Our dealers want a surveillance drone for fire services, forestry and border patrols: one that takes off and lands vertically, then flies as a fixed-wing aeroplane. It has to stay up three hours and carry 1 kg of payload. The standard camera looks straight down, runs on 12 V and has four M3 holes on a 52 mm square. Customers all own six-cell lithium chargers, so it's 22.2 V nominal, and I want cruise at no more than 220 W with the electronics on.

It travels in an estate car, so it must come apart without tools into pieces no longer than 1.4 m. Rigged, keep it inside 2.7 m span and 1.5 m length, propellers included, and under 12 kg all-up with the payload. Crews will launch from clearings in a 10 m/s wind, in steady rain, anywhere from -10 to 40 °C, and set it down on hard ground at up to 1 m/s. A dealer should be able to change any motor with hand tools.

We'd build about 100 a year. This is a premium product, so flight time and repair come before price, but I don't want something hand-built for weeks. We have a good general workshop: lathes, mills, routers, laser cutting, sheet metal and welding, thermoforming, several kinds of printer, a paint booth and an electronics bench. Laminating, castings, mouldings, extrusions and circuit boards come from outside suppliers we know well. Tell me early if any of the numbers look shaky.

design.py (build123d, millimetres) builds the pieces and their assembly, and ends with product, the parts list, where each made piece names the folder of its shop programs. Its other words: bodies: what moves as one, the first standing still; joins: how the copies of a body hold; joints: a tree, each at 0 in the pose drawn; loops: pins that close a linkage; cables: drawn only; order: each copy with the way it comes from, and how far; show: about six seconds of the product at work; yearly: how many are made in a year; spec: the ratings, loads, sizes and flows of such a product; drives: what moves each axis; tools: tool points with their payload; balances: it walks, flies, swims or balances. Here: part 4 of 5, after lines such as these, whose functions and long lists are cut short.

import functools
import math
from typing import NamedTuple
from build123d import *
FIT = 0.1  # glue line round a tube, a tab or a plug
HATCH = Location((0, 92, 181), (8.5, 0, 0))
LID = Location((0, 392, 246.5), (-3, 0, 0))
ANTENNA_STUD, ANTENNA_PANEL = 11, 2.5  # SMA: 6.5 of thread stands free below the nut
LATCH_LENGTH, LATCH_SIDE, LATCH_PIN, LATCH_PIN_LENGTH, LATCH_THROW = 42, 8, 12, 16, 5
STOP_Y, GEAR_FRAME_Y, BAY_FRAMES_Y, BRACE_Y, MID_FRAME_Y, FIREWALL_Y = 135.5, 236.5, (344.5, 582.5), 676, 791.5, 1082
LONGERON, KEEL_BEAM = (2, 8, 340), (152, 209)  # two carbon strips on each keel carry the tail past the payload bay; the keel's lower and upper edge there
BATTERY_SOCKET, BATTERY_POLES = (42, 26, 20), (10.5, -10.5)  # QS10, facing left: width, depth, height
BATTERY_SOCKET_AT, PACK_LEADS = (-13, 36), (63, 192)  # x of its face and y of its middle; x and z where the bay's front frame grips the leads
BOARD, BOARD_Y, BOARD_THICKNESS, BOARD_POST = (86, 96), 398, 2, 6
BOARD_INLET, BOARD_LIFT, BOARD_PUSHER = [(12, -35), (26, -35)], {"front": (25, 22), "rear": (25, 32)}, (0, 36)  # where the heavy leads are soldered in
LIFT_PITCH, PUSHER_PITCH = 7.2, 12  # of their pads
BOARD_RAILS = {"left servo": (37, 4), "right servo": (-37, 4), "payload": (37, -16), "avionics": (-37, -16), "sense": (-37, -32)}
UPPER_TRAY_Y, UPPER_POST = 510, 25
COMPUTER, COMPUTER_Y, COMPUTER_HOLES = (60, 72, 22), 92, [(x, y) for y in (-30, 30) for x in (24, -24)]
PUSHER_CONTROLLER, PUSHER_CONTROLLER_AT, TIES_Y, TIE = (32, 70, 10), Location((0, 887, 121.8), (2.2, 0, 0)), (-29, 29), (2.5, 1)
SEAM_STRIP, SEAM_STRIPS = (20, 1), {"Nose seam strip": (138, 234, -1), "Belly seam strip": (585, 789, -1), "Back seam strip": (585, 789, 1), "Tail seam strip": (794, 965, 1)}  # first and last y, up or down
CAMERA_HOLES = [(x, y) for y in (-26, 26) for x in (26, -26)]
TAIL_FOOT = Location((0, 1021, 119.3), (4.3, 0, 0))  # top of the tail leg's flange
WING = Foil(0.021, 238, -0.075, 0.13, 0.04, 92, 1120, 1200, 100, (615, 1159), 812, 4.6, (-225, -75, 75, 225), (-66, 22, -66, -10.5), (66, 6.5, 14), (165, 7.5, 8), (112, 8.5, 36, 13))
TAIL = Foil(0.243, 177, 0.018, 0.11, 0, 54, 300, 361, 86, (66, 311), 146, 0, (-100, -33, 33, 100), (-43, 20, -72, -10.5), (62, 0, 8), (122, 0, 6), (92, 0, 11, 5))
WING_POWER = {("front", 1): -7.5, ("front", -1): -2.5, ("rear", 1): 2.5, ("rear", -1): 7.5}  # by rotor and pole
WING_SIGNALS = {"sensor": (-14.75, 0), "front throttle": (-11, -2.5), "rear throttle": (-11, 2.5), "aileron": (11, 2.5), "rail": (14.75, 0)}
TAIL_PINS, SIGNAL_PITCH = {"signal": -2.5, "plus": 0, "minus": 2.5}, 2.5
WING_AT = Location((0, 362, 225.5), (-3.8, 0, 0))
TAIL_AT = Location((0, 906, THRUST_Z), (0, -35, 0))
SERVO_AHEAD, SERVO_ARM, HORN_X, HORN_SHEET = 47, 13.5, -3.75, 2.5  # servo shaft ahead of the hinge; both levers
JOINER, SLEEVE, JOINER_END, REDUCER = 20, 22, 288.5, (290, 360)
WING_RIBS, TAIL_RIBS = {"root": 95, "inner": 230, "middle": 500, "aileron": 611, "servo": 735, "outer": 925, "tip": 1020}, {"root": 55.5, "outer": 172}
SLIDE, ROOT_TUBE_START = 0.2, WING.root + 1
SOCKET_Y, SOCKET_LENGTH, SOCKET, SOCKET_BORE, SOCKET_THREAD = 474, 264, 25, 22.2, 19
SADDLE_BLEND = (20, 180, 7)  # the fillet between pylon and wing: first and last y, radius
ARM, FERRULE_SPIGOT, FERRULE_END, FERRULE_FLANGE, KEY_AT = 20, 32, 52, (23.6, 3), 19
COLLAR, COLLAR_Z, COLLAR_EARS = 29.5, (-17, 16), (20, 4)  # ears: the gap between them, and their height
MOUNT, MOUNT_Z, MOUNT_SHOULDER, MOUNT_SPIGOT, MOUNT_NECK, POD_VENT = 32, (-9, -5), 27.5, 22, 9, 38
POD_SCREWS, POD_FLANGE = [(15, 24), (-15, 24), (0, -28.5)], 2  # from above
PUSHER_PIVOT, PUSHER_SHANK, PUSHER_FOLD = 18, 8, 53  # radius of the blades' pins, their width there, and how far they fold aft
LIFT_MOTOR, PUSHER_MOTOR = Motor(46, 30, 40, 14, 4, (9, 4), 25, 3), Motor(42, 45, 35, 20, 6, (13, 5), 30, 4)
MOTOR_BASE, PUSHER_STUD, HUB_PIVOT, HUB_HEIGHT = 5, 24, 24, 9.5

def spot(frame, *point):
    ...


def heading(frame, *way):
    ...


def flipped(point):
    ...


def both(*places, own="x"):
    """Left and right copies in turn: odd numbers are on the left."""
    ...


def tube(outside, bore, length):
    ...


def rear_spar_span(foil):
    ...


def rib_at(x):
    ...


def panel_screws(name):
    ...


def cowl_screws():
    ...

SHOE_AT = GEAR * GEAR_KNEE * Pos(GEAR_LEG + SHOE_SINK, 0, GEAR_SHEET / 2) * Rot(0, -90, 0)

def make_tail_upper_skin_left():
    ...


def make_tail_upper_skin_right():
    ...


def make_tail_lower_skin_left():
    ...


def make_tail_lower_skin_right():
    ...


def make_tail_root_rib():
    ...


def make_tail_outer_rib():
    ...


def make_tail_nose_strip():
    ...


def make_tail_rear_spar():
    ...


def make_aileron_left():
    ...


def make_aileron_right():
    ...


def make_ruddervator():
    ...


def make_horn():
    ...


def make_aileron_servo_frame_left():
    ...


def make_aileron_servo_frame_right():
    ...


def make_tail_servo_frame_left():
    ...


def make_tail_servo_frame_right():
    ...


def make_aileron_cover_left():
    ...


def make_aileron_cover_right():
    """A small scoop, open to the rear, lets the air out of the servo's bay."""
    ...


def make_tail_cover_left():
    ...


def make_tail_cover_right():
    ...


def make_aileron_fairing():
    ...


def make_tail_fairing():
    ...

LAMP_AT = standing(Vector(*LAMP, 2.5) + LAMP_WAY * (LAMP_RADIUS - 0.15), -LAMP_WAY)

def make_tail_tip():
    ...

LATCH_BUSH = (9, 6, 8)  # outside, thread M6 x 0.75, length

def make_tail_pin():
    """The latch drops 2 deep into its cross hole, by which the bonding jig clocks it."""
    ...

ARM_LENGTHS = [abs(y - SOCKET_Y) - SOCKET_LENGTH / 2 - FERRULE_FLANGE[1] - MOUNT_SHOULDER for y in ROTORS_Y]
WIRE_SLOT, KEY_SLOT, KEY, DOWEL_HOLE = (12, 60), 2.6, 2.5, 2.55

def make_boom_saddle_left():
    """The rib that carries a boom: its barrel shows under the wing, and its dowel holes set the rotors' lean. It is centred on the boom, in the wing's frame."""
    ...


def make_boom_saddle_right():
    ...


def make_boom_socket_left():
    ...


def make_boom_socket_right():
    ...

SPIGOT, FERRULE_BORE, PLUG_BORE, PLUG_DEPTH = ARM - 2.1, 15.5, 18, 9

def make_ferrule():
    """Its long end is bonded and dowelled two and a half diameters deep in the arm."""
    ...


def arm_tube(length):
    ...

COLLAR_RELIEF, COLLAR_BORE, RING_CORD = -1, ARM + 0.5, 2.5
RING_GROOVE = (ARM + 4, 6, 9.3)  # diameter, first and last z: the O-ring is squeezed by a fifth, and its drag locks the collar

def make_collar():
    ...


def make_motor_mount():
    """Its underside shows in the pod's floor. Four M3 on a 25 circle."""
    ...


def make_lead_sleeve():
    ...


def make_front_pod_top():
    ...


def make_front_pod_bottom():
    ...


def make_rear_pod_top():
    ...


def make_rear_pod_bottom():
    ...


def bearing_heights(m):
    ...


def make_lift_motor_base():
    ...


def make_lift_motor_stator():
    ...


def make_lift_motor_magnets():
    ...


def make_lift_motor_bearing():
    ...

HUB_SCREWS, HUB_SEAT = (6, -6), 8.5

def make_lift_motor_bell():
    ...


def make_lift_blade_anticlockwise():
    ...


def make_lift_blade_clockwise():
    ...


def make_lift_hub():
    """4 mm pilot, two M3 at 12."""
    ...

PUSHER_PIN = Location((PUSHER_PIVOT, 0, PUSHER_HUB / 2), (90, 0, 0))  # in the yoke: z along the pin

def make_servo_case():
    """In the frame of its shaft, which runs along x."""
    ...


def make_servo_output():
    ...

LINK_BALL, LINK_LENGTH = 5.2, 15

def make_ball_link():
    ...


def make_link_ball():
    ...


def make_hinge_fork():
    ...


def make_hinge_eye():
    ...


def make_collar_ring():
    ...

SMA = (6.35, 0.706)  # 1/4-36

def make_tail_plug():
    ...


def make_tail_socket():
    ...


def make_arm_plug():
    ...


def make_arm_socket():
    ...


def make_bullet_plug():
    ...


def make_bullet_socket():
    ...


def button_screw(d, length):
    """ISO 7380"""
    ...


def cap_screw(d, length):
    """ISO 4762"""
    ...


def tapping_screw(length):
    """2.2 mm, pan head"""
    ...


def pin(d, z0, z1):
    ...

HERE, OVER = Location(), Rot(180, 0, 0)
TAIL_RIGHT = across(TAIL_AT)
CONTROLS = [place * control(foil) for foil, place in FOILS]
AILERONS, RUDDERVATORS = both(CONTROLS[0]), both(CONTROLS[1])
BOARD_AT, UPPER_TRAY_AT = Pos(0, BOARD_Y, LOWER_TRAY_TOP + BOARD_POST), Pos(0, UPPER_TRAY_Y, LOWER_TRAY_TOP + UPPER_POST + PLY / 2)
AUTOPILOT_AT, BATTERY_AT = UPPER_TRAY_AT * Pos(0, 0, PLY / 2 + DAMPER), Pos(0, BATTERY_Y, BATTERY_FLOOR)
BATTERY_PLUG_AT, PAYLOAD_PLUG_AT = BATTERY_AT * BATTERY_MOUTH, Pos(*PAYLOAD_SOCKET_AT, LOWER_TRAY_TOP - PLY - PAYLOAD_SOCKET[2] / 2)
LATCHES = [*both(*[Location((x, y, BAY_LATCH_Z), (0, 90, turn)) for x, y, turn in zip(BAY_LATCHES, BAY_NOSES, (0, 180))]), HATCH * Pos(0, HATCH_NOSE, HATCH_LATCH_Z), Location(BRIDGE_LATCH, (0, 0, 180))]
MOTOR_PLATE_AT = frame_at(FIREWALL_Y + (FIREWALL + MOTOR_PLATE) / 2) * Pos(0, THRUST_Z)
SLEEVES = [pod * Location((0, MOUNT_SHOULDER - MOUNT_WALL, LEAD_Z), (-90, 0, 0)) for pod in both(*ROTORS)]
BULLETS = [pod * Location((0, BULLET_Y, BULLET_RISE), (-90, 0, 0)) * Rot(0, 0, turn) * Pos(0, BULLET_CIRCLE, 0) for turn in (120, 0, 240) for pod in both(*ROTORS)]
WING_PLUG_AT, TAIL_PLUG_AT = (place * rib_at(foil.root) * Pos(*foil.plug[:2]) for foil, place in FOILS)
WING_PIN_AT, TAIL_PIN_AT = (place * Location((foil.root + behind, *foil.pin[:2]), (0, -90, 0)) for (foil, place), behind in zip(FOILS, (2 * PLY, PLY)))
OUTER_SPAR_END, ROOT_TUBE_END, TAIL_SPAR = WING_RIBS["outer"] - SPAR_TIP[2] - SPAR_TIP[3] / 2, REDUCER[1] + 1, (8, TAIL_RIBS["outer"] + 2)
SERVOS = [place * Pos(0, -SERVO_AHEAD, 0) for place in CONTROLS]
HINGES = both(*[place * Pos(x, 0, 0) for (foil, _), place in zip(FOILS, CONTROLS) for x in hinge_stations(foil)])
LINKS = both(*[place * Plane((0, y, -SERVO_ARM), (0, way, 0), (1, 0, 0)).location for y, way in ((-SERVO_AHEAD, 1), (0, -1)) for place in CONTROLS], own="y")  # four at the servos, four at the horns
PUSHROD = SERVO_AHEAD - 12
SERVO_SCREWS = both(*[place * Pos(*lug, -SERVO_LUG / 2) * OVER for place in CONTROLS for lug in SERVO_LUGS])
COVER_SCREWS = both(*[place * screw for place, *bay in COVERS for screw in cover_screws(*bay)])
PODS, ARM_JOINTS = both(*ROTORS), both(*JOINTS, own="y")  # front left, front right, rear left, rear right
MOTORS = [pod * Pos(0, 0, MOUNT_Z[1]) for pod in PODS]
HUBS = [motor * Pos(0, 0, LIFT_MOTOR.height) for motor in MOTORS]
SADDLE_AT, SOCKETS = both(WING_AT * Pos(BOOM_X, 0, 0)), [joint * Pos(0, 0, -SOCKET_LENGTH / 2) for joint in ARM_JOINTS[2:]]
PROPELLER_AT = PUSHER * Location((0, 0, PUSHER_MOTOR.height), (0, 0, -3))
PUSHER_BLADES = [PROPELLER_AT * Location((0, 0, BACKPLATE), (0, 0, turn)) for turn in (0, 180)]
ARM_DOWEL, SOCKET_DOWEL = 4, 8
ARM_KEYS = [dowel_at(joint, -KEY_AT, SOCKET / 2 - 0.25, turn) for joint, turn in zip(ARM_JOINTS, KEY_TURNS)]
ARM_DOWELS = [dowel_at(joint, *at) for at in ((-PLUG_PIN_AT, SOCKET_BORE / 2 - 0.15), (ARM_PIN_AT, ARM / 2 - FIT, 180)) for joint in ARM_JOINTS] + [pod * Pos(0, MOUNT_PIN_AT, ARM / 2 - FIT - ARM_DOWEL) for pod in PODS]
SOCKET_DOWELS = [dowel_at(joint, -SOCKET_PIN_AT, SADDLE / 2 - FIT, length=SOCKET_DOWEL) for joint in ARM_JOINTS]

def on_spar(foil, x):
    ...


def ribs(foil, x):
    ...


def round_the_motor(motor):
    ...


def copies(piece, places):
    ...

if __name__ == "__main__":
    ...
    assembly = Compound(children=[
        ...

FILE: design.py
        WING_AT * make_aileron_servo_frame_left(),  # Aileron servo frame left-1
        WING_AT * make_aileron_servo_frame_right(),  # Aileron servo frame right-1
        WING_AT * make_aileron_cover_left(),  # Aileron servo cover left-1
        WING_AT * make_aileron_cover_right(),  # Aileron servo cover right-1
        *copies(make_aileron_fairing(), AILERONS),  # Aileron link fairing
        AILERONS[0] * make_aileron_left(),  # Aileron left-1
        AILERONS[1] * make_aileron_right(),  # Aileron right-1
        TAIL_AT * make_tail_upper_skin_left(),  # Tail upper skin left-1
        TAIL_RIGHT * make_tail_upper_skin_right(),  # Tail upper skin right-1
        TAIL_AT * make_tail_lower_skin_left(),  # Tail lower skin left-1
        TAIL_RIGHT * make_tail_lower_skin_right(),  # Tail lower skin right-1
        *copies(make_tail_tip(), both(TAIL_AT, own="z")),  # Tail tip
        *copies(make_tail_root_rib(), ribs(TAIL, TAIL_RIBS["root"])),  # Tail root rib
        *copies(make_tail_outer_rib(), ribs(TAIL, TAIL_RIBS["outer"])),  # Tail outer rib
        *copies(make_tail_nose_strip(), both(TAIL_AT, own="z")),  # Tail nose strip
        *copies(tube(TAIL.spar[2], TAIL.spar[2] - 2, TAIL_SPAR[1] - TAIL_SPAR[0]), both(on_spar(TAIL, TAIL_SPAR[0]))),  # Tail spar
        *copies(make_tail_rear_spar(), both(CONTROLS[1] * Pos(sum(rear_spar_span(TAIL)) / 2, 0, 0))),  # Tail rear spar
        *copies(make_tail_pin(), both(TAIL_PIN_AT)),  # Tail pin
        *copies(make_tail_plug(), both(TAIL_PLUG_AT)),  # Tail plug
        *copies(make_tail_socket(), both(TAIL_PLUG_AT * Pos(0, 0, -FIT))),  # Tail socket
        TAIL_AT * make_tail_servo_frame_left(),  # Tail servo frame left-1
        TAIL_RIGHT * make_tail_servo_frame_right(),  # Tail servo frame right-1
        TAIL_AT * make_tail_cover_left(),  # Tail servo cover left-1
        TAIL_RIGHT * make_tail_cover_right(),  # Tail servo cover right-1
        *copies(make_tail_fairing(), RUDDERVATORS),  # Tail link fairing
        *copies(make_ruddervator(), both(CONTROLS[1], own="z")),  # Ruddervator
        *copies(make_horn(), both(*[place * rib_at(HORN_X) for place in CONTROLS], own="z")),  # Control horn
        *copies(make_hinge_fork(), HINGES),  # Hinge fork
        *copies(make_hinge_eye(), HINGES),  # Hinge eye
        *copies(make_servo_case(), both(*SERVOS, own="z")),  # Servo case
        *copies(make_servo_output(), both(*SERVOS, own="y")),  # Servo output
        *copies(tapping_screw(6.5), SERVO_SCREWS),  # Servo screw
        *copies(make_ball_link(), LINKS),  # Ball link
        *copies(make_link_ball(), LINKS),  # Link ball
        *copies(cap_screw(2, 8), [link * Pos(0, 0, 2.5) for link in LINKS]),  # Link screw, thread lock
        *copies(pin(2, -PUSHROD, 0), [link * Location((SERVO_AHEAD / 2 + PUSHROD / 2, 0, 0), (0, 90, 0)) for link in LINKS[:4]]),  # Pushrod
        *copies(tapping_screw(6.5), COVER_SCREWS),  # Cover screw
        SADDLE_AT[0] * make_boom_saddle_left(),  # Boom saddle left-1
        SADDLE_AT[1] * make_boom_saddle_right(),  # Boom saddle right-1
        SOCKETS[0] * make_boom_socket_left(),  # Boom socket left-1
        SOCKETS[1] * make_boom_socket_right(),  # Boom socket right-1
        *copies(pin(KEY, 0, SOCKET_DOWEL), SOCKET_DOWELS),  # Socket dowel
        *copies(make_arm_socket(), [joint * Pos(0, 0, -FERRULE_SPIGOT - 0.3) for joint in ARM_JOINTS]),  # Arm socket
        *copies(make_arm_plug(), [joint * Pos(0, 0, -FERRULE_SPIGOT) for joint in ARM_JOINTS]),  # Arm plug
        *copies(make_ferrule(), ARM_JOINTS),  # Ferrule
        *copies(pin(KEY, 0, ARM_DOWEL), ARM_KEYS),  # Arm key
        *copies(pin(KEY, 0, ARM_DOWEL), ARM_DOWELS),  # Arm dowel
        *copies(make_collar(), ARM_JOINTS),  # Arm collar
        *copies(make_collar_ring(), [joint * Pos(0, 0, sum(RING_GROOVE[1:]) / 2) for joint in ARM_JOINTS]),  # Collar O-ring
        *copies(arm_tube(ARM_LENGTHS[0]), [joint * Pos(0, 0, FERRULE_FLANGE[1]) for joint in ARM_JOINTS[:2]]),  # Front arm
        *copies(arm_tube(ARM_LENGTHS[1]), [joint * Pos(0, 0, FERRULE_FLANGE[1]) for joint in ARM_JOINTS[2:]]),  # Rear arm
        *copies(make_motor_mount(), PODS),  # Motor mount
        *copies(make_lead_sleeve(), SLEEVES),  # Lead sleeve
        *copies(make_bullet_socket(), BULLETS),  # Bullet socket
        *copies(make_bullet_plug(), BULLETS),  # Bullet plug
        *copies(make_front_pod_top(), PODS[:2]),  # Front pod top
        *copies(make_front_pod_bottom(), PODS[:2]),  # Front pod bottom
        *copies(make_rear_pod_top(), PODS[2:]),  # Rear pod top
        *copies(make_rear_pod_bottom(), PODS[2:]),  # Rear pod bottom
        *copies(tapping_screw(6.5), [pod * Pos(*at, POD_FLANGE) for at in POD_SCREWS for pod in PODS]),  # Pod screw
        *copies(make_lift_motor_base(), MOTORS),  # Lift motor base
        *copies(make_lift_motor_stator(), MOTORS),  # Lift motor stator
        *copies(make_lift_motor_magnets(), MOTORS),  # Lift motor magnets
        *copies(make_lift_motor_bell(), MOTORS),  # Lift motor bell
        *copies(make_lift_motor_bearing(), [motor * Pos(0, 0, z) for z in bearing_heights(LIFT_MOTOR) for motor in MOTORS]),  # Lift motor bearing
        *copies(button_screw(3, 8), [pod * Pos(0, 0, MOUNT_Z[0]) * screw for screw in round_the_motor(LIFT_MOTOR) for pod in PODS]),  # Lift motor screw, thread lock
        *copies(make_lift_hub(), HUBS),  # Propeller hub
        *copies(make_lift_blade_anticlockwise(), [hub * Rot(0, 0, turn) for hub in (HUBS[1], HUBS[2]) for turn in (0, 180)]),  # Propeller blade CCW
        *copies(make_lift_blade_clockwise(), [hub * Rot(0, 0, turn) for hub in (HUBS[0], HUBS[3]) for turn in (0, 180)]),  # Propeller blade CW
        *copies(cap_screw(3, 12), [hub * Pos(x, 0, HUB_SEAT) for x in HUB_SCREWS for hub in HUBS]),  # Hub screw, thread lock
    ])


# ---------------------------------------------------------------- the product: pieces

WHITE, GREY, BLACK = "#eceded paint", "#55575a paint", "black paint"
SIDES = {1: "left", 2: "right"}
ALLOY, SPRING_ALLOY = "aluminium 6061-T6", "aluminium 7075-T6"


def made(material, finish, *names, **more):
    return {name: {"folder": name.lower().replace(" ", "_"), "material": material, "finish": finish, **more} for name in names}


def handed(*names):
    return [f"{name} {side}" for name in names for side in SIDES.values()]


def bought(what, finish, grams, **more):
    return {"bought": what, "finish": finish, "grams": grams, **more}


def thread(male, d, pitch, start, end):
    return {"male": male, "d": d, "pitch": pitch, "from": list(start), "to": list(end)}


def tapped(d, places, z0, z1):
    return [thread(False, d, {2: 0.4, 3: 0.5, 4: 0.7}[d], (x, y, z0), (x, y, z1)) for x, y in places]


def carbon(outside, bore, length, finish="black plastic", work=""):
    return bought(f"carbon fibre tube {outside:g} x {bore:g} x {length:g}{work}", finish, round(1.55e-3 * math.pi / 4 * (outside**2 - bore**2) * length, 1))


def motor_pieces(name, what, motor, grams, bell_threads):
    r = motor.circle / 2
    finishes = {"base": "dark grey paint", "stator": "copper", "magnets": "steel", "bell": "dark grey paint", "bearing": "steel"}
    threads = {"base": tapped(motor.screw, [(r, 0), (0, r), (-r, 0), (0, -r)], 0, MOTOR_BASE), "bell": bell_threads}
    return {f"{name} {part}": bought(what, finish, mass, threads=threads.get(part, [])) for (part, finish), mass in zip(finishes.items(), grams)}


SERVO = "digital wing servo 33 x 30 x 10, metal gears, magnetic encoder, 7.4 V, 0.8 N m"
LATCH, PLUNGER, HINGE, BALL_JOINT = "sprung hatch latch 8 x 8 x 42, bolt 3, with rest position", "index plunger M6 x 0.75, pin 3", "pinned hinge point 2.5, nylon", "ball link M2, nylon, with brass ball"
FOLDING, FOLDING_PUSHER = "folding carbon propeller 14.5 x 5.5 with hub", "folding carbon pusher propeller 13.5 x 10 with hub and folding springs"
CAMERA = "survey camera 24 MP with lens, 12 V 8 W"
STUD_END = PUSHER_MOTOR.height + PUSHER_STUD

PIECES = {
    **made("ASA", WHITE, "Battery hatch", "Payload bay", *handed("Fuselage", "Wing upper skin", "Wing inner skin", "Wing outer skin", "Tail upper skin", "Tail lower skin")),
    **made("plywood", "birch", "Nose frame", "Battery stop", "Leg frame", "Bay front frame", "Bay rear frame", "Mid frame", "Firewall", "Keel", "Battery tray", "Lower tray", "Upper tray"),
    **made("plywood", "birch", "Nose tray", "Nose bulkhead", "Keel brace", "Latch post", "Latch bracket front", "Latch bracket rear", "Hatch keeper front", "Hatch keeper rear"),
    **made("plywood", "birch", "Hatch sill", "Avionics sill", "Hatch rim", "Hatch former front", "Hatch former rear", "Bay former front", "Bay former rear", "Camera deck"),
    **made("plywood", "birch", *[f"Wing {name} rib" for name in WING_RIBS], "Tail root rib", "Tail outer rib"),
    **made("spruce", "spruce", "Wing rear spar", "Tail rear spar"),
    **made("spruce", WHITE, "Ruddervator", *handed("Aileron")),
    **made("foam", "black foam", "Hatch gasket", "Avionics gasket", "Battery pad", "Joiner pad"),
    **made("rubber", "black rubber", "Shoe", "Leg cushion"),
    **made("ASA", "white plastic", "Nose rest", "Leg block", "Tail spar frame", "Tail pin frame", "Probe backing", "Vent backing", "Pitot block", "Spar reducer", "Spar tip", *handed("Controller frame", "Aileron servo frame", "Tail servo frame")),
    **made("ASA", "white plastic", *SEAM_STRIPS, "Tail nose strip", *handed("Inner nose strip", "Middle nose strip", "Outer nose strip")),
    **made("ASA", WHITE, "Vent panel", "Leg pad", "Tail leg pad", "Spinner", "Tail cowl", "Front pod top", "Front pod bottom", "Rear pod top", "Rear pod bottom"),
    **made("ASA", WHITE, *handed("Boom saddle", "Wing tip", "Tail root fairing", "Controller cover")),
    **made("resin", WHITE, "Avionics hatch", "Probe panel", "Air scoop", "Tail tip", *handed("Wing root fairing", "Aileron servo cover")),
    **made(ALLOY, "aluminium", "Latch bush", threads=[thread(False, LATCH_BUSH[1], 0.75, (0, 0, LATCH_BUSH[2]), (0, 0, 0))]),
    **made("resin", GREY, "Aileron link fairing", *handed("Tail servo cover")),
    **made("resin", "#a9abad paint", "Tail link fairing"),
    **made("resin", "clear", *handed("Lamp lens")),
    **made(ALLOY, "aluminium", "Motor plate", "Camera plate", "Wing pin", "Tail pin", "Ferrule", "Motor mount", "Lens bezel"),
    **made(ALLOY, "aluminium", "Control horn", threads=tapped(2, [(0, -SERVO_ARM)], -HORN_SHEET / 2, HORN_SHEET / 2)),
    **made(ALLOY, "aluminium", *handed("Boom socket"), threads=[thread(True, SOCKET, 1, (0, 0, way * SOCKET_LENGTH / 2), (0, 0, way * (SOCKET_LENGTH / 2 - SOCKET_THREAD))) for way in (1, -1)]),
    **made(ALLOY, "#4a4c4f anodised aluminium", "Arm collar", threads=[thread(False, SOCKET, 1, (0, 0, COLLAR_Z[0]), (0, 0, COLLAR_RELIEF))]),
    **made(ALLOY, "#1c1c1e anodised aluminium", "Spinner backplate"),
    **made(SPRING_ALLOY, BLACK, "Main leg"),
    **made(ALLOY, BLACK, "Leg clamp"),
    **made("aluminium 5052-H32", BLACK, "Tail leg", "Tail leg flange"),
    **made("FR4", "green", "Power board"),
    "Longeron": bought(f"pultruded carbon fibre strip {LONGERON[1]} x {LONGERON[0]} x {LONGERON[2]}", "black plastic", round(1.55e-3 * math.prod(LONGERON), 1)),
    "Joiner sleeve": carbon(SLEEVE, JOINER, 2 * WING.root),
    "Wing joiner": carbon(JOINER, JOINER - 3, 2 * JOINER_END),  # ground 0.1 under size, to slide
    "Wing root tube": carbon(SLEEVE, JOINER, ROOT_TUBE_END - ROOT_TUBE_START),
    "Wing spar": carbon(WING.spar[2], WING.spar[2] - 2, OUTER_SPAR_END - REDUCER[0]),
    "Tail spar": carbon(TAIL.spar[2], TAIL.spar[2] - 2, TAIL_SPAR[1] - TAIL_SPAR[0]),
    "Front arm": carbon(ARM, ARM - 2, ARM_LENGTHS[0], WHITE, ", cut and drilled"),
    "Rear arm": carbon(ARM, ARM - 2, ARM_LENGTHS[1], WHITE, ", cut and drilled"),
    **motor_pieces("Lift motor", "brushless outrunner motor 4014, 480 KV, 22.2 V, 900 W, sensorless", LIFT_MOTOR, (22, 70, 20, 32, 1), tapped(3, [(x, 0) for x in HUB_SCREWS], LIFT_MOTOR.height, LIFT_MOTOR.height - 4)),
    **motor_pieces("Pusher motor", "brushless outrunner motor 3520, 480 KV, 22.2 V, 1150 W, with Hall index", PUSHER_MOTOR, (32, 100, 23, 58, 2.5),
                   [thread(True, 8, 1.25, (0, 0, STUD_END), (0, 0, STUD_END - 12)), *tapped(3, [(0, 0)], STUD_END, STUD_END - 9)]),
    "Propeller hub": bought(FOLDING, "aluminium", 10),
    "Propeller blade CCW": bought(FOLDING, "black plastic", 9),
    "Propeller blade CW": bought(FOLDING, "black plastic", 9),
    "Pusher propeller hub": bought(FOLDING_PUSHER, "black plastic", 14),
    "Pusher propeller blade": bought(FOLDING_PUSHER, "black plastic", 13),
    "Lift controller": bought("brushless speed controller 50 A, 6S, with heat sink", "black plastic", 20),
    "Pusher controller": bought("brushless speed controller 80 A, 6S, with heat sink and propeller parking", "black plastic", 62),
    "Servo case": bought(SERVO, "dark grey paint", 24),
    "Servo output": bought(SERVO, "aluminium", 1.4, threads=[thread(False, 2, 0.4, *[(HORN_X + way * HORN_SHEET / 2, 0, -SERVO_ARM) for way in (1, -1)])]),
    "Ball link": bought(BALL_JOINT, "black plastic", 0.25, threads=[thread(False, 2, 0.4, (LINK_LENGTH, 0, 0), (LINK_LENGTH - 10, 0, 0))]),
    "Link ball": bought(BALL_JOINT, "brass", 0.45),
    "Hinge fork": bought(HINGE, "white plastic", 0.1),
    "Hinge eye": bought(HINGE, "white plastic", 0.1),
    "Latch case": bought(LATCH, "white plastic", 2.6),
    "Latch bolt": bought(LATCH, "steel", 2),
    **{f"{panel} latch body": bought(PLUNGER, "stainless steel", 2.4, threads=[thread(True, 6, 0.75, (0, 0, 0), (0, 0, -8))]) for panel in ("Wing", "Tail")},
    **{f"{panel} latch knob": bought(PLUNGER, "black plastic", 1.6) for panel in ("Wing", "Tail")},
    "Battery": bought("semi-solid lithium-ion battery pack 6S 22.2 V 42 Ah, 210 A, with 250 A fuse, protection and thermistor, QS10 socket", "#30343a plastic", 3050),
    "Battery plug": bought("anti-spark plug QS10, 180 A, 250 A peak", "black plastic", 36),
    "Battery strap": bought("hook-and-loop battery strap 20 wide", "black fabric", 6, material="fabric"),
    "Flight controller": bought("autopilot with three IMUs, barometers and GNSS receiver, 5 V 3 W", "black plastic", 80),
    "Compass": bought("three-axis magnetometer module, CAN, 5 V", "black plastic", 2),
    "Image computer": bought("image computer with heat sink and fan, 12 V 10 W", BLACK, 130, threads=tapped(3, COMPUTER_HOLES, 0, 6)),
    "Radio": bought("data and video radio 2.4 GHz with two MMCX aerial jacks, 12 V 5 W", "black plastic", 56),
    "Aerial": bought("flat dipole aerial 2.4 GHz 50 x 8, self-adhesive, on its coax lead", "black plastic", 1),
    "Camera": bought(CAMERA, "aluminium", 260, threads=tapped(3, CAMERA_HOLES, 0, 6)),
    "Camera focus ring": bought(CAMERA, "black plastic", 3),
    "Camera lens": bought(CAMERA, "#101418 glass", 3),
    "Rangefinder": bought("laser rangefinder 20 mm, 5 V 0.5 W", "#77797c plastic", 8),
    "GNSS antenna": bought("helical GNSS antenna 25 x 46, SMA, with base seal", "black plastic", 18, threads=[thread(True, *SMA, (0, 0, 0), (0, 0, -ANTENNA_STUD))]),
    "Antenna nut": bought("SMA panel nut 1/4-36, serrated", "brass", 0.5, threads=[thread(False, *SMA, (0, 0, 0), (0, 0, 2))]),
    "Airspeed sensor": bought("differential pressure sensor, 5 V", "black plastic", 3),
    "Nose pitot": bought("pitot-static probe 6.4 x 78", BLACK, 9),
    "Wing pitot": bought("pitot-static probe 5 x 48", BLACK, 3.5),
    "Position lamp": {"bought": "LED 5", "finish": "red plastic"},  # its 270 ohm resistor lies in the sleeve of its two-core lead
    "Arming button": bought("sealed push button M7, arming and stop switch, 5 V", "red plastic", 3, threads=[thread(True, 7, 0.75, (0, 0, 3), (0, 0, -4))]),
    "Button nut": bought("panel nut M7 x 0.75", "stainless steel", 0.6, threads=[thread(False, 7, 0.75, (0, 0, 0), (0, 0, 1.8))]),
    "Wing plug": bought("blind-mate plug, 4 x 60 A and 12 signal pins", "black plastic", 9),
    "Wing socket": bought("blind-mate socket with floating contacts, 4 x 60 A and 12 signal pins", "black plastic", 9),
    "Tail plug": bought("servo plug, 3 pins, 5 A", "black plastic", 0.9),
    "Tail socket": bought("servo socket, 3 pins, 5 A", "black plastic", 0.9),
    "Payload plug": bought("keyed latching plug, 8 pins, 3 A", "black plastic", 1),
    "Payload socket": bought("keyed latching socket, 8 pins, 3 A", "black plastic", 1),
    "Arm plug": bought("round motor plug with a locating hole, 3 x 60 A", "yellow plastic", 5),
    "Arm socket": bought("round motor socket with floating contacts and a locating hole, 3 x 60 A", "yellow plastic", 8),
    "Bullet plug": bought("bullet plug 3.5 mm, 60 A, in its insulating sleeve", "brass", 0.7),
    "Bullet socket": bought("bullet socket 3.5 mm, 60 A, in its insulating sleeve", "black plastic", 0.8),
    "Lead sleeve": bought("flat silicone sleeve 12 x 5 x 4", "black rubber", 0.15, material="silicone"),
    "Latch cap": bought("rubber end cap for a 2.5 mm pin", "#8a8c8f rubber", 0.1, material="rubber"),
    "Latch boot": bought("rubber boot 13 x 8 for a slide pin", "white rubber", 0.3, material="rubber"),
    "Cable tie": bought("cable tie 2.5 x 160, nylon, 80 N", "black plastic", 0.4, material="pa66", flexible=True),
    "Collar O-ring": {"bought": f"ORING {ARM}x{RING_CORD}"},
    "Damper": bought("gel damper 10 x 5, self-adhesive", "black rubber", 0.4, material="rubber"),
    "Blind nut": bought("blind nut M3 for plywood, flange 9", "zinc steel", 0.5, threads=tapped(3, [(0, 0)], -0.8, 2.8)),
    "Board spacer": bought("aluminium round spacer M3 x 6, plain, outside 6", "aluminium", 0.33),
    "Tray standoff": bought("aluminium pillar M3 x 25, tapped at both ends", "aluminium", 1.5, threads=tapped(3, [(0, 0)], 0, 8) + tapped(3, [(0, 0)], UPPER_POST, UPPER_POST - 8)),
    **{name: {"bought": size, "finish": "stainless steel"} for size, names in {
        "ISO7380 M3x6": ["Camera screw"],
        "ISO7380 M3x8": ["Hatch screw", "Tray screw", "Lift motor screw, thread lock"],
        "ISO7380 M3x12": ["Tail leg screw", "Motor plate screw, thread lock"],
        "ISO7380 M3x16": ["Board screw"],
        "ISO7380 M3x25": ["Leg screw"],
        "ISO7380 M4x8": ["Pusher motor screw, thread lock"],
        "ISO4762 M2x8": ["Link screw, thread lock"],
        "ISO4762 M3x10": ["Spinner screw"],  # with a nylon patch, as thread lock would craze the spinner
        "ISO4762 M3x12": ["Hub screw, thread lock"],
        "TAPPING 2.2x6.5": ["Cover screw", "Servo screw", "Cowl screw", "Pod screw"],
        "TAPPING 2.2x9.5": ["Panel screw"],
        "ISO10511 M3": ["Board nut"],
        "ISO10511 M8": ["Pusher nut"],
        "ISO7089 M8": ["Pusher washer"],
        "ISO2338 2.5x4": ["Arm key", "Arm dowel"],
        "ISO2338 2.5x8": ["Socket dowel"],
        f"ROD M2x{PUSHROD}": ["Pushrod"],
    }.items() for name in names},
    "Insert": {"bought": "INSERT M3x6"},
}


# ---------------------------------------------------------------- the product: what moves

ROTOR_NAMES = {1: "front left rotor", 2: "front right rotor", 3: "rear left rotor", 4: "rear right rotor"}
# Front left and rear right turn clockwise, so that drag torque (17 N mm a newton) and outward lean (22) yaw the same way; with the other hands they would cancel
ROTOR_HANDS = {1: -1, 2: 1, 3: 1, 4: -1}
SURFACES = {1: "left aileron", 2: "right aileron", 3: "left ruddervator", 4: "right ruddervator"}
FLAPS = {1: "Aileron left-1", 2: "Aileron right-1", 3: "Ruddervator-1", 4: "Ruddervator-2"}
THROWS = {1: 20, 2: 20, 3: 25, 4: 25}
HINGE_LINES = dict(enumerate(AILERONS + RUDDERVATORS, 1))


def xyz(vector):
    return [round(v, 4) for v in Vector(vector)]


def some(name, first, count=1, step=1):
    return [f"{name}-{first + k * step}" for k in range(count)]


def of(n, *names):
    return [f"{name}-{n}" for name in names]


def blades(n):
    return some("Propeller blade CCW" if ROTOR_HANDS[n] > 0 else "Propeller blade CW", 1 if n < 3 else 3, 2)


def on_surface(name, n, count):
    """The copies that belong to one control surface, which has count of them."""
    return some(name, n if n < 3 else n - 2 + 2 * count, count, 2)


def hinge(name, on, place, axis, **more):
    return {"name": name, "type": "hinge", "on": on, "moves": name, "at": xyz(place.position), "axis": xyz(heading(place, *axis)), **more}


BODIES, AXES, LOOPS, DRIVES = {"airframe": []}, [], [], []
for n, name in ROTOR_NAMES.items():
    BODIES[name] = [*of(n, "Lift motor bell", "Lift motor magnets", "Propeller hub"), *blades(n), *some("Hub screw, thread lock", n, 2, 4)]
    AXES.append(hinge(name, "airframe", HUBS[n - 1], (0, 0, 1)))
    DRIVES.append({"joint": name, "by": of(n, "Lift motor stator", "Lift motor magnets"), "rated": 0.5, "peak": 1, "speed": 8500 * 6})  # 0.02 N m an ampere; the peak is the controller's 50 A, for seconds
BODIES["pusher"] = of(1, "Pusher motor bell", "Pusher motor magnets", "Spinner backplate", "Pusher propeller hub", "Pusher washer", "Pusher nut", "Spinner", "Spinner screw")
AXES.append(hinge("pusher", "airframe", PROPELLER_AT, (0, 0, -1)))
for n, place in enumerate(PUSHER_BLADES, 1):
    BODIES[f"pusher blade {n}"] = [f"Pusher propeller blade-{n}"]
    AXES.append(hinge(f"pusher blade {n}", "pusher", place * PUSHER_PIN, (0, 0, 1), range=[0, PUSHER_FOLD], holds_by="load"))
DRIVES.append({"joint": "pusher", "by": of(1, "Pusher motor stator", "Pusher motor magnets"), "rated": 0.6, "peak": 1.1, "speed": 8500 * 6})
for n, name in SURFACES.items():  # the servo's arm, the pushrod and the horn make a parallelogram
    line, arm, link = HINGE_LINES[n], f"{name} servo", f"{name} pushrod"
    BODIES[name] = [FLAPS[n], f"Control horn-{n}", *on_surface("Hinge eye", n, 4), *of(n + 4, "Link ball", "Link screw, thread lock")]
    BODIES[arm] = of(n, "Servo output", "Link ball", "Link screw, thread lock")
    BODIES[link] = [f"Pushrod-{n}", *some("Ball link", n, 2, 4)]
    AXES += [hinge(name, "airframe", line, (1, 0, 0), range=[-THROWS[n], THROWS[n]]), hinge(arm, "airframe", line * Pos(0, -SERVO_AHEAD, 0), (1, 0, 0)), hinge(link, name, line * Pos(0, 0, -SERVO_ARM), (1, 0, 0))]
    LOOPS.append({"between": [link, arm], "at": xyz(spot(line, 0, -SERVO_AHEAD, -SERVO_ARM)), "axis": xyz(heading(line, 1, 0, 0))})
    DRIVES.append({"joint": name, "by": of(n, "Servo case", "Servo output"), "rated": 0.5, "peak": 0.8, "speed": 400})


# ---------------------------------------------------------------- the product: joins and order

LEFT, RIGHT, AFT, AHEAD, ABOVE, BELOW = (1, 0, 0), (-1, 0, 0), (0, 1, 0), (0, -1, 0), (0, 0, 1), (0, 0, -1)
JOINS = []


def put(copy, way=None, travel=40, glue=(), press=(), **more):
    """One step of the order; what the copies are glued or pressed to goes into JOINS."""
    names = [copy] if isinstance(copy, str) else copy
    for how, others in (("glue", glue), ("press", press)):
        JOINS.extend([name, other, how] for name in names for other in others)
    return {"put": names, **({"from": xyz(way), "travel": travel} if way else {}), **more}


def join(how, copy, *others):
    JOINS.extend([copy, other, how] for other in others)


def group(name, *steps):
    return {"group": name, "steps": list(steps)}


def drive_in(names, places):
    """Screws that don't stand parallel go in one by one."""
    return [put(name, heading(place, 0, 0, 1), 12) for name, place in zip(names, places)]


def motor_parts(name, n, count):
    return [*of(n, *[f"{name} {part}" for part in ("base", "stator", "magnets", "bell")]), *some(f"{name} bearing", n, 2, count)]


def drawn_back(*latches):
    return {f"Latch bolt-{n}": xyz(heading(LATCHES[n - 1], 0, -LATCH_THROW, 0)) for n in latches}


BRACKETS, BRACES = some("Latch bracket front", 1, 2) + some("Latch bracket rear", 1, 2), some("Keel brace", 1, 2)


def skeleton_steps():
    keels = some("Keel", 1, 2)
    frames = of(1, "Bay front frame", "Bay rear frame")
    for n, frame in enumerate([frames[0]] * 2 + [frames[1]] * 2 + ["Nose frame-1", frames[0]], 1):
        join("glue", f"Latch case-{n}", frame)
    for n, bracket in enumerate([*BRACKETS, "Latch post-1"], 1):
        join("glue", f"Latch case-{n}", bracket)
    join("glue", "Battery tray-1", "Leg block-1", *keels)
    join("glue", "Lower tray-1", keels[1], *some("Longeron", 1, 2))
    return [
        put("Battery tray-1"),
        *[group(f"keel {n}", put(keel), put(some("Longeron", n, 2, 2), way, 20, glue=[keel])) for n, keel, way in zip(SIDES, keels, (RIGHT, LEFT))],
        put(["@keel 1"], LEFT),
        put("Lower tray-1", RIGHT, glue=["Keel-1"]),
        put(["@keel 2"], RIGHT),
        put("Bay front frame-1", AHEAD, 220, glue=keels),
        put("Leg frame-1", BELOW, 90, glue=keels),
        put("Battery stop-1", AHEAD, glue=keels),
        put(some("Blind nut", 5, 2), AHEAD, 12, glue=["Battery stop-1"]),
        put("Bay rear frame-1", AFT, 220, glue=keels),
        put("Mid frame-1", AFT, glue=keels),
        put("Aerial-2", AFT, glue=["Mid frame-1"]),
        *[put(bracket, (LEFT, RIGHT)[k % 2], 20, glue=[keels[k % 2]]) for k, bracket in enumerate(BRACKETS + BRACES)],
        group("leg block", put("Leg block-1"), put(some("Insert", 1, 4), ABOVE, 15, press=["Leg block-1"])),
        put(["@leg block"], BELOW),
        *[put(of(n, "Latch case", "Latch bolt"), way, 45) for n, way in ((1, AFT), (2, AFT), (3, AHEAD), (4, AHEAD))],
        put("Airspeed sensor-1", AHEAD, glue=["Battery stop-1"]),
        put(some("Board spacer", 1, 4), ABOVE, 60),
        put("Power board-1", ABOVE, 90),
        put(some("Board screw", 1, 4), ABOVE, 60),
        put(some("Board nut", 1, 4), BELOW),
        put("Payload socket-1", BELOW, glue=["Lower tray-1"]),
        put(of(6, "Latch case", "Latch bolt"), AFT, 20),
        put(some("Tray standoff", 1, 4), ABOVE, 80),
        put(some("Tray screw", 1, 4), BELOW),
        put("Upper tray-1", ABOVE, 60),
        put(some("Tray screw", 5, 4), ABOVE, 60),
        put(some("Damper", 1, 4), ABOVE, 60, glue=["Upper tray-1"]),
        put("Flight controller-1", ABOVE, 60, glue=some("Damper", 1, 4)),
    ]


HALVES = of(1, *handed("Fuselage"))

def fuselage_steps():
    bonded = of(1, "Battery stop", "Leg frame", "Bay front frame", "Bay rear frame", "Mid frame", "Leg block")
    later = of(1, "Nose rest", "Nose frame", "Hatch sill", "Avionics sill", "Probe backing", "Vent backing", "Tail spar frame", "Tail pin frame", "Firewall", *SEAM_STRIPS)
    join("glue", HALVES[0], *later)
    join("glue", "Tail pin frame-1", "Tail spar frame-1")
    join("weld", "Tail leg-1", "Tail leg flange-1")
    join("glue", "Probe panel-1", "Nose pitot-1")
    for tie in some("Cable tie", 1, 2):
        join("tie", tie, "Pusher controller-1", "Vent panel-1")
    foot = heading(TAIL_FOOT, 0, 0, -1)
    return [
        put(HALVES[0], LEFT, 110, glue=[*bonded, *BRACKETS[::2], BRACES[0]]),
        group("nose frame", put("Nose frame-1"), put(of(5, "Latch case", "Latch bolt"), heading(HATCH, 0, 1, 0), 20)),
        put(["@nose frame"], RIGHT, 110),
        put("Hatch sill-1", RIGHT, 180, glue=of(1, "Nose frame", "Bay front frame")),
        put("Latch post-1", heading(HATCH, 0, 1, 0), 14, glue=["Hatch sill-1"]),
        group("avionics sill", put("Avionics sill-1"), put(some("Blind nut", 1, 4), heading(LID, 0, 0, -1), 12, glue=["Avionics sill-1"])),
        put(["@avionics sill"], RIGHT, 120),
        put(of(1, "Nose rest", "Probe backing", "Vent backing", "Tail spar frame"), RIGHT, 130),
        put("Aerial-1", RIGHT, 60, glue=["Nose rest-1"]),
        group("tail pin frame", put("Tail pin frame-1"), put(some("Insert", 5, 4), heading(TAIL_FOOT, 0, 0, 1), 8, press=["Tail pin frame-1"])),
        put(["@tail pin frame"], RIGHT, 80),
        group("firewall", put("Firewall-1"), put(some("Blind nut", 7, 3), AHEAD, 12, glue=["Firewall-1"])),
        put(["@firewall"], RIGHT, 80),
        put(of(1, *SEAM_STRIPS), RIGHT, 100),
        put(HALVES[1], RIGHT, 110, glue=[HALVES[0], *bonded, *BRACKETS[1::2], BRACES[1], *later]),
        put("Joiner sleeve-1", LEFT, 200, glue=some("Keel", 1, 2)),
        *[step for n in SIDES for step in root_steps(n)],
        put("Rangefinder-1", BELOW, glue=HALVES),
        group("probe panel", put("Probe panel-1"), put("Nose pitot-1", AHEAD)),
        put(["@probe panel"], BELOW),
        group("vent panel", put("Vent panel-1"), put("Pusher controller-1", ABOVE), put(some("Cable tie", 1, 2), in_place="tied")),
        put(["@vent panel"], BELOW),
        *drive_in(some("Panel screw", 1, 8), panel_screws("probe") + panel_screws("vent")),
        put("Leg pad-1", BELOW, glue=HALVES),
        put(some("Leg cushion", 1, 2), BELOW, glue=["Leg pad-1"]),
        put("Main leg-1", BELOW),
        put(some("Leg clamp", 1, 2), BELOW),
        put(some("Leg screw", 1, 4), BELOW),
        *[put(f"Shoe-{n}", heading(shoe, 0, 0, -1), 20, glue=["Main leg-1"]) for n, shoe in enumerate(both(SHOE_AT), 1)],
        put("Tail leg pad-1", foot, glue=HALVES),
        group("tail leg", put("Tail leg flange-1"), put("Tail leg-1", foot)),
        put(["@tail leg"], foot),
        put(some("Tail leg screw", 1, 4), foot, 20),
        group("pusher motor", put("Motor plate-1"), put(motor_parts("Pusher motor", 1, 1), AFT), put(some("Pusher motor screw, thread lock", 1, 4), AHEAD)),
        put(["@pusher motor"], AFT),
        put(some("Motor plate screw, thread lock", 1, 3), AFT),
        group("tail cowl", put("Tail cowl-1"), put("Air scoop-1", BELOW, glue=["Tail cowl-1"])),
        put(["@tail cowl"], path=[[0, 8, -0.6], [0, 110, 0]]),
        *drive_in(some("Cowl screw", 1, 2), cowl_screws()),
        put("Spinner backplate-1", AFT),
        put(["Pusher propeller hub-1", *some("Pusher propeller blade", 1, 2)], AFT),
        *[put(f"{name}-1", AFT) for name in ("Pusher washer", "Pusher nut", "Spinner", "Spinner screw")],
        put("Hatch gasket-1", heading(HATCH, 0, 0, 1), 70, glue=["Hatch sill-1"]),
        put("Avionics gasket-1", heading(LID, 0, 0, 1), glue=["Avionics sill-1"]),
    ]


def root_steps(n):
    tail = both(TAIL_AT)[n - 1]
    out, (wing_root, tail_root) = 1 if n == 1 else -1, of(1, f"Wing root fairing {SIDES[n]}", f"Tail root fairing {SIDES[n]}")
    return [
        put(wing_root, (out, 0, 0), glue=[HALVES[n - 1], "Joiner sleeve-1"]),
        put(f"Latch bush-{n}", heading(WING_AT, 0, 0, 1), 12, glue=[wing_root]),
        put(f"Wing socket-{n}", (out, 0, 0), glue=[wing_root]),
        put(tail_root, heading(tail, out, 0, 0), glue=[HALVES[n - 1]]),
        put(f"Tail socket-{n}", heading(tail, out, 0, 0), glue=[tail_root]),
        put(f"Latch bush-{n + 2}", heading(tail, 0, 0, 1), 12, glue=[tail_root]),
    ]


def control_steps(n, spar, cover_piece, fairing):
    """A control surface with its hinges, servo and linkage."""
    line, out = HINGE_LINES[n], 1 if n % 2 else -1
    below, side = heading(line, 0, 0, -1), heading(line, out, 0, 0)
    forks, eyes = on_surface("Hinge fork", n, 4), on_surface("Hinge eye", n, 4)
    screws = on_surface("Cover screw", n, 4)
    join("glue", spar, *forks)
    join("glue", FLAPS[n], *eyes)
    join("glue", f"Pushrod-{n}", *some("Ball link", n, 2, 4))  # screwed in to length; the nylon's grip locks it
    return [
        group(SURFACES[n], put(FLAPS[n]), *[put([fork, eye], heading(line, 0, -1, 0), 20) for fork, eye in zip(forks, eyes)], put(f"Control horn-{n}", below, 20, glue=[FLAPS[n]])),
        put([f"@{SURFACES[n]}"], heading(line, 0, 1, 0), 55),
        put(of(n, "Servo case", "Servo output"), below),
        put(on_surface("Servo screw", n, 2), below, 20),
        group(f"pushrod {n}", put(f"Pushrod-{n}"), *[put(of(k, "Ball link", "Link ball"), heading(line, 0, way, 0), 12) for k, way in ((n, -1), (n + 4, 1))]),
        put([f"@pushrod {n}"], below, 20),
        put(some("Link screw, thread lock", n, 2, 4), side, 10),
        group(f"servo cover {n}", put(cover_piece), put(fairing, below, 20, glue=[cover_piece])),
        put([f"@servo cover {n}"], below, 25),
        *drive_in(screws, [COVER_SCREWS[int(screw.split("-")[1]) - 1] for screw in screws]),
    ]


def wing_group(n):
    side, out = SIDES[n], 1 if n == 1 else -1
    outboard, inboard, above, below = (out, 0, 0), (-out, 0, 0), heading(WING_AT, 0, 0, 1), heading(WING_AT, 0, 0, -1)
    spar, root_tube, rear = of(n, "Wing spar", "Wing root tube", "Wing rear spar")
    root, inner, middle, aileron, servo, outer, last = of(n, *[f"Wing {name} rib" for name in WING_RIBS])
    upper, lower, lower_outer, cap, lens = of(1, *[f"{name} {side}" for name in ("Wing upper skin", "Wing inner skin", "Wing outer skin", "Wing tip", "Lamp lens")])
    saddle, socket, servo_bay, bay = of(1, *[f"{name} {side}" for name in ("Boom saddle", "Boom socket", "Aileron servo frame", "Controller frame")])
    strips = of(1, *[f"{name} nose strip {side}" for name in ("Inner", "Middle", "Outer")])
    sensors = [put("Pitot block-1", above, glue=[lower_outer]), put("Wing pitot-1", above, glue=["Pitot block-1"]), put("Airspeed sensor-2", inboard, 15, glue=[root])] if n == 1 else [put("Compass-1", above, glue=[aileron])]
    under_the_blend = lambda way: [xyz(Vector(way) * (SADDLE_BLEND[2] + 0.5)), xyz(below * 40)]
    return group(
        f"{side} wing",
        put(spar),
        put(saddle, inboard, 120, glue=[spar]),
        put(socket, AHEAD, 270, glue=[saddle]),
        *[put(f"Arm socket-{k}", way, 50, glue=[socket]) for k, way in ((n, AHEAD), (n + 2, AFT))],
        *[put(f"Socket dowel-{k}", heading(SOCKET_DOWELS[k - 1], 0, 0, 1), 35, glue=[socket]) for k in (n, n + 2)],
        put(f"Spar reducer-{n}", inboard, 80, glue=[spar]),
        put(f"Joiner pad-{n}", inboard, 80, glue=[f"Spar reducer-{n}"]),
        put(root_tube, inboard, 80, glue=[f"Spar reducer-{n}"]),
        put(inner, inboard, 150),
        put(root, inboard),
        put(f"Wing pin-{n}", outboard, 60, glue=[root]),
        put(f"Wing plug-{n}", inboard, glue=[root]),
        put(f"Spar tip-{n}", outboard, glue=[spar]),
        *[put(piece, outboard, 440) for piece in (middle, aileron, servo, servo_bay, outer)],
        put(lower, path=under_the_blend(inboard), glue=[root, inner, saddle]),
        put(lower_outer, path=under_the_blend(outboard), glue=[saddle, middle, aileron, servo, outer, servo_bay]),
        put(bay, above, glue=[lower]),
        put(strips[0], above, glue=[lower]),
        *[put(piece, above, glue=[lower_outer]) for piece in (*strips[1:], last, rear, cap)],
        *sensors,
        put(upper, above, glue=[root, inner, saddle, middle, aileron, servo, outer, last, servo_bay, bay, rear, cap, *strips, lower, lower_outer]),
        put(f"Position lamp-{n}", heading(both(WING_AT * LAMP_AT)[n - 1], 0, 0, 1), 12, glue=[cap]),
        put(lens, heading(both(WING_AT * LAMP_AT)[n - 1], 0, 0, 1), 60, glue=[cap]),
        put(some("Lift controller", n, 2, 2), below, glue=[bay]),
        put(f"Controller cover {side}-1", below),
        *drive_in(some("Cover screw", 16 + n, 4, 2), COVER_SCREWS[15 + n :: 2]),
        *control_steps(n, rear, f"Aileron servo cover {side}-1", f"Aileron link fairing-{n}"),
    )


def tail_group(n):
    side, frame, out = SIDES[n], both(TAIL_AT)[n - 1], 1 if n == 1 else -1
    outboard, inboard, above, below = (heading(frame, *way) for way in ((out, 0, 0), (-out, 0, 0), ABOVE, BELOW))
    spar, root, outer, strip, rear, cap = of(n, "Tail spar", "Tail root rib", "Tail outer rib", "Tail nose strip", "Tail rear spar", "Tail tip")
    upper, lower, servo_bay = of(1, *[f"{name} {side}" for name in ("Tail upper skin", "Tail lower skin", "Tail servo frame")])
    return group(
        f"{side} tail",
        put(spar),
        put(root, inboard, 60, glue=[spar]),
        put(f"Tail pin-{n}", outboard, 60, glue=[root]),
        put(f"Tail plug-{n}", inboard, glue=[root]),
        put(servo_bay, outboard, 80),
        put(outer, outboard),
        put(lower, below, glue=[root, outer, servo_bay]),
        *[put(piece, above, glue=[lower]) for piece in (strip, rear, cap)],
        put(upper, above, glue=[root, outer, servo_bay, strip, rear, cap, lower]),
        *control_steps(n + 2, rear, f"Tail servo cover {side}-1", f"Tail link fairing-{n}"),
    )


def arm_group(n):
    joint, end, k = ARM_JOINTS[n - 1], "Front" if n < 3 else "Rear", 2 - n % 2
    inward, outward, above, below = heading(joint, 0, 0, -1), heading(joint, 0, 0, 1), heading(PODS[n - 1], 0, 0, 1), heading(PODS[n - 1], 0, 0, -1)
    arm, top, bottom = of(k, f"{end} arm", f"{end} pod top", f"{end} pod bottom")
    ferrule, mount = of(n, "Ferrule", "Motor mount")
    dowel = lambda k, seat: put(f"Arm dowel-{k}", heading(ARM_DOWELS[k - 1], 0, 0, 1), 10, glue=[seat])
    sockets, plugs = some("Bullet socket", n, 3, 4), some("Bullet plug", n, 3, 4)
    through_the_notch = [xyz(outward * 50), xyz(above * 40)]  # the arm's leads draw out this far, less the plugs' length
    return group(
        f"arm {n}",
        put(ferrule),
        put(f"Arm key-{n}", heading(ARM_KEYS[n - 1], 0, 0, 1), 10, glue=[ferrule]),
        put(f"Arm plug-{n}", inward, glue=[ferrule]),
        dowel(n, ferrule),
        put(arm, outward, 60, glue=[ferrule]),
        dowel(n + 4, ferrule),
        group(f"collar {n}", put(f"Arm collar-{n}"), put(f"Collar O-ring-{n}", outward, 12)),
        put([f"@collar {n}"], outward, 230),
        put(mount, outward, glue=[arm]),
        dowel(n + 8, mount),
        put(bottom, below, glue=[mount, arm]),
        *[put(socket, path=through_the_notch) for socket in sockets],
        *[put(plug, path=through_the_notch, press=[socket]) for plug, socket in zip(plugs, sockets)],  # they are joined in the open pod, and pushed back together
        put(f"Lead sleeve-{n}", path=[xyz(outward * 6), xyz(above * 30)]),
        put(motor_parts("Lift motor", n, 4), above),
        put(some("Lift motor screw, thread lock", n, 4, 4), below),
        put(top, above),
        put(some("Pod screw", n, 3, 4), above),
        put([f"Propeller hub-{n}", *blades(n)], above),
        put(some("Hub screw, thread lock", n, 2, 4), above),
    )


def cover_steps():
    """The payload bay, the battery and the two hatches."""
    up, lid_up = heading(HATCH, 0, 0, 1), heading(LID, 0, 0, 1)
    formers = of(1, "Bay former front", "Bay former rear")
    join("glue", "Camera-1", "Camera focus ring-1", "Camera lens-1")  # they come as one unit
    for strap in some("Battery strap", 1, 2):
        join("tie", strap, "Battery-1", "Battery tray-1")
    return [
        group("payload bay",
              put("Camera deck-1"),
              put(formers[0], AHEAD, glue=["Camera deck-1"]),
              put(formers[1], AFT, glue=["Camera deck-1"]),
              put("Payload bay-1", BELOW, 100, glue=formers),
              put("Lens bezel-1", BELOW, glue=["Payload bay-1"]),
              put(some("Damper", 5, 4), ABOVE, 90, glue=["Camera deck-1"]),
              group("camera", put(of(1, "Camera", "Camera focus ring", "Camera lens")), put("Camera plate-1", BELOW, glue=some("Damper", 5, 4)), put(some("Camera screw", 1, 4), BELOW)),
              put(["@camera"], ABOVE, 100)),
        put("Payload plug-1", path=[[0, 7, 0], [0, 0, -60]], press=["Payload socket-1"]),  # held by its catch, and pulled by hand
        put(["@payload bay"], BELOW, 100, aside=drawn_back(1, 2, 3, 4)),
        group("avionics hatch", put("Avionics hatch-1"), put("GNSS antenna-1", lid_up), put("Antenna nut-1", -lid_up), put("Arming button-1", -lid_up), put("Button nut-1", lid_up)),
        put(["@avionics hatch"], lid_up),
        put(some("Hatch screw", 1, 4), lid_up),
        group("nose tray",
              put("Nose tray-1"),
              put("Nose bulkhead-1", AFT, glue=["Nose tray-1"]),
              put("Battery pad-1", AFT, glue=["Nose bulkhead-1"]),
              put("Image computer-1", ABOVE),
              put(some("Tray screw", 9, 4), BELOW),
              put("Radio-1", BELOW, glue=["Nose tray-1"])),
        put(["@nose tray"], path=[[0, 112, 0], [0, 0, 130]]),
        put(some("Tray screw", 13, 2), AFT, 12),
        put(some("Battery strap", 1, 2), in_place="threaded"),
        put("Battery-1", ABOVE, 130),
        put("Battery plug-1", path=[[15, 0, 0], [0, 0, 50]], press=["Battery-1"]),  # held by its sprung contacts, and pulled by hand
        group("battery hatch",
              put("Battery hatch-1"),
              put(of(1, "Hatch former front", "Hatch former rear"), -up, 50, glue=["Battery hatch-1"]),
              *[put(f"Hatch keeper {end}-1", -up, glue=["Battery hatch-1", f"Hatch former {end}-1"]) for end in ("front", "rear")],
              put("Hatch rim-1", -up, glue=of(1, "Battery hatch", "Hatch former front", "Hatch former rear"))),
        put(["@battery hatch"], up, 60, aside=drawn_back(5, 6)),
        put("Latch cap-1", up, 10, press=["Latch bolt-5"]),
        put("Latch boot-1", ABOVE, 15, glue=HALVES),
    ]


def rigging_steps(n):
    """In the field: a wing, a tail panel and two arms."""
    side, out, tail = SIDES[n], 1 if n == 1 else -1, both(TAIL_AT)[n - 1]
    return [
        wing_group(n),
        put([f"@{side} wing"], (out, 0, 0), 210),
        put(of(n, "Wing latch body", "Wing latch knob"), heading(WING_AT, 0, 0, 1), 15),  # it stays in the fairing, and its knob is lifted to let the wing in
        tail_group(n),
        put([f"@{side} tail"], heading(tail, out, 0, 0), 60),
        put(of(n, "Tail latch body", "Tail latch knob"), heading(tail, 0, 0, 1), 15),  # as the wing's
        *[step for k, way in ((n, AHEAD), (n + 2, AFT)) for step in (arm_group(k), put([f"@arm {k}"], way, 45))],  # the arm goes in on its key, then its collar is screwed home
    ]


ORDER = [*skeleton_steps(), *fuselage_steps(), put("Wing joiner-1", LEFT, 400), *rigging_steps(1), *rigging_steps(2), *cover_steps()]


# ---------------------------------------------------------------- the product: cables

RED, DARK, LOOM, HOSE = "red rubber", "black rubber", "#6b6e72 rubber", "clear"
SERVO_CORES = {"plus": (-0.7, -0.4, RED), "minus": (0.7, -0.4, DARK), "signal": (0, 0.8, "orange rubber")}


def lead(d, finish, start, *points, end, frame=HERE):
    """It leaves its first point along start and meets its last along end."""
    points = [Vector(p) for p in points]
    ways = [Vector(start), *[(b - a).normalized() * (c - b).length + (c - b).normalized() * (b - a).length for a, b, c in zip(points, points[1:], points[2:])], Vector(end)]
    return {"d": d, "finish": finish, "through": [["airframe", xyz(spot(frame, *p)), xyz(heading(frame, *way.normalized()))] for p, way in zip(points, ways)]}


def with_twin(*cables):
    return [*cables, *[{**cable, "through": [[body, xyz(flipped(p)), xyz(flipped(way))] for body, p, way in cable["through"]]} for cable in cables]]


def on_board(x, y):
    return spot(BOARD_AT, x, y, BOARD_THICKNESS)


def from_nose(x):
    """Under the battery's tray, and up over the payload bay's front former."""
    return [(x, STOP_Y, 119), (x, 175, 115), (x, GEAR_FRAME_Y, 113), (x, 300, 113), (x, BAY_FRAMES_Y[0], 112.5), (x, 366, 130), (x, 392, 150)]


POLES = ((1, RED), (-1, DARK))


def pack_leads():
    """They hang in a bow beside the pack, so that the plug pulls off and lies over the sill."""
    (x, z), frame_y, plug = PACK_LEADS, BAY_FRAMES_Y[0], lambda pole, out=0: spot(BATTERY_PLUG_AT, pole, 26 + out, 0)
    (plus, minus), (front, rear) = (on_board(*pad) for pad in BOARD_INLET), BATTERY_POLES
    return [
        lead(6, RED, LEFT, plug(front), plug(front, 24) + (0, 2, 1), (63, 284, 214), (x + 2, 313, 201), (x, frame_y - 7, z + 3.1), (x, frame_y - 1, z + 3.1), (x, frame_y + 2, z + 3.1), (57, 363, 195), (42, 371, 194.3), (20, 367, 187), plus, end=BELOW),
        lead(6, DARK, LEFT, plug(rear), plug(rear, 20) + (0, 1, -1), (53, 295, 208), (59, 316, 193), (x, frame_y - 7, z - 3.1), (x, frame_y - 1, z - 3.1), (x, frame_y + 2, z - 3.1), (57.5, 361, 189), (45, 367.5, 188.3), (31, 366, 182.5), minus, end=BELOW),
    ]


def pusher_leads():
    """The supply is a twisted pair; the phases have bullet plugs at the controller."""
    controller = lambda x, way: spot(PUSHER_CONTROLLER_AT, x, way * PUSHER_CONTROLLER[1] / 2, PUSHER_CONTROLLER[2] / 2)
    cables = []
    for way, colour in POLES:
        pad, turn = on_board(BOARD_PUSHER[0] + way * PUSHER_PITCH / 2, BOARD_PUSHER[1]), lambda k: Vector(math.cos(k * math.pi / 2), 0, math.sin(k * math.pi / 2)) * 2.1 * way
        twist = [Vector(0, 470 + 20 * k, 178 - 0.16 * k * k) + turn(k) for k in range(17)]
        cables.append(lead(4, colour, ABOVE, pad, pad + (-way, 13, 11.5), *twist, controller(8 * way, -1), end=AFT))
    at_motor = lambda turn, *point: spot(MOTOR_PLATE_AT * Rot(0, 0, turn), *point)
    for x, (radius, aside) in zip((0, 4.4, 8.8), ((15.9, 0), (19.4, -2.05), (19.4, 2.05))):
        cables.append(lead(4, DARK, AFT, controller(x, 1), (x, 946, 136), (x, 968, 144), (x + 2, 1028, 145), at_motor(315, radius, aside, 12), at_motor(315, radius, aside, -4), end=AFT))
    return cables + [lead(2, LOOM, AFT, controller(-5, 1), (-5, 946, 136), (-5, 968, 144), (-8, 1028, 145), at_motor(225, 16, 0, 12), at_motor(225, 15, 0, -4), end=AFT),
                     lead(2, LOOM, AFT, (4, AUTOPILOT_AT.position.Y + 47, 202), (3, 600, 196), (0, 790, 150), controller(0, -1), end=AFT)]


def root_leads():
    """To the left wing's and tail's sockets."""
    rail, rear = on_board(*BOARD_RAILS["left servo"]), AUTOPILOT_AT.position.Y + 47
    wing = lambda y, z=0, inboard=0: spot(WING_PLUG_AT, y, z, -FIT - PLUG_DEPTH - inboard)
    tail = lambda y, inboard=0: spot(TAIL_PLUG_AT, y, 0, -FIT - PLUG_DEPTH - inboard)
    into = lambda name: [wing(*WING_SIGNALS[name], inboard) for inboard in (14, 0)]
    servo, signal = (TAIL_PINS["plus"] + TAIL_PINS["minus"]) / 2, TAIL_PINS["signal"]
    cables = []
    for k, (rotor, (way, colour)) in enumerate((rotor, pole) for rotor in BOARD_LIFT for pole in POLES):
        (x, y), contact = BOARD_LIFT[rotor], WING_POWER[rotor, way]
        pad = on_board(x + way * LIFT_PITCH / 2, y)
        cables.append(lead(3.5, colour, ABOVE, pad, pad + (0, 3, 24 - 6 * (k // 2)), (pad.X + 3, 446, 209 - 6 * (k // 2)), (39 - 3 * k, 466 + 4 * k, 221), wing(contact, 0, 24), wing(contact), end=LEFT))
    return cables + [
        lead(2.5, LOOM, ABOVE, rail + (0, 1, 0), rail + (2, 5, 22), (40, 446, 197), (40, 474, 197), (41, 488, 209), (52, 490, 220), *into("rail"), end=LEFT),
        lead(2, LOOM, LEFT, (22, 466, 199), (35, 461, 203), (42, 457, 213), (52, 457, 223), *into("sensor"), end=LEFT),
        lead(1.2, LOOM, LEFT, (22, 469, 202), (35, 465, 206), (43, 462, 214), (53, 462, 221), *into("front throttle"), end=LEFT),
        lead(1.2, LOOM, LEFT, (22, 469, 206), (33, 465, 209), (41, 460.5, 217), (52, 461, 227), *into("rear throttle"), end=LEFT),
        lead(1.2, SERVO_CORES["signal"][2], LEFT, (22, 488, 208), (34, 487, 213), (50, 486.5, 226), *into("aileron"), end=LEFT),
        lead(2.5, LOOM, ABOVE, rail + (0, -2, 0), rail + (-3, 2, 11), (35, 428, 183), (30, 446, 181), (22, 500, 178), (20, 583, 180), (9, 790, 180), (2, 940, 178), (1.5, 968, 178.3), tail(servo, 27) + (0, 0, 3), tail(servo, 12), tail(servo), end=heading(TAIL_AT, 1, 0, 0)),
        lead(1.5, LOOM, AFT, (12, rear, 204), (10, 600, 203), (4, 790, 186), (2, 940, 182), (1.8, 968, 181.6), tail(signal, 25) + (0, -1, 4), tail(signal, 12), tail(signal), end=heading(TAIL_AT, 1, 0, 0)),
    ]
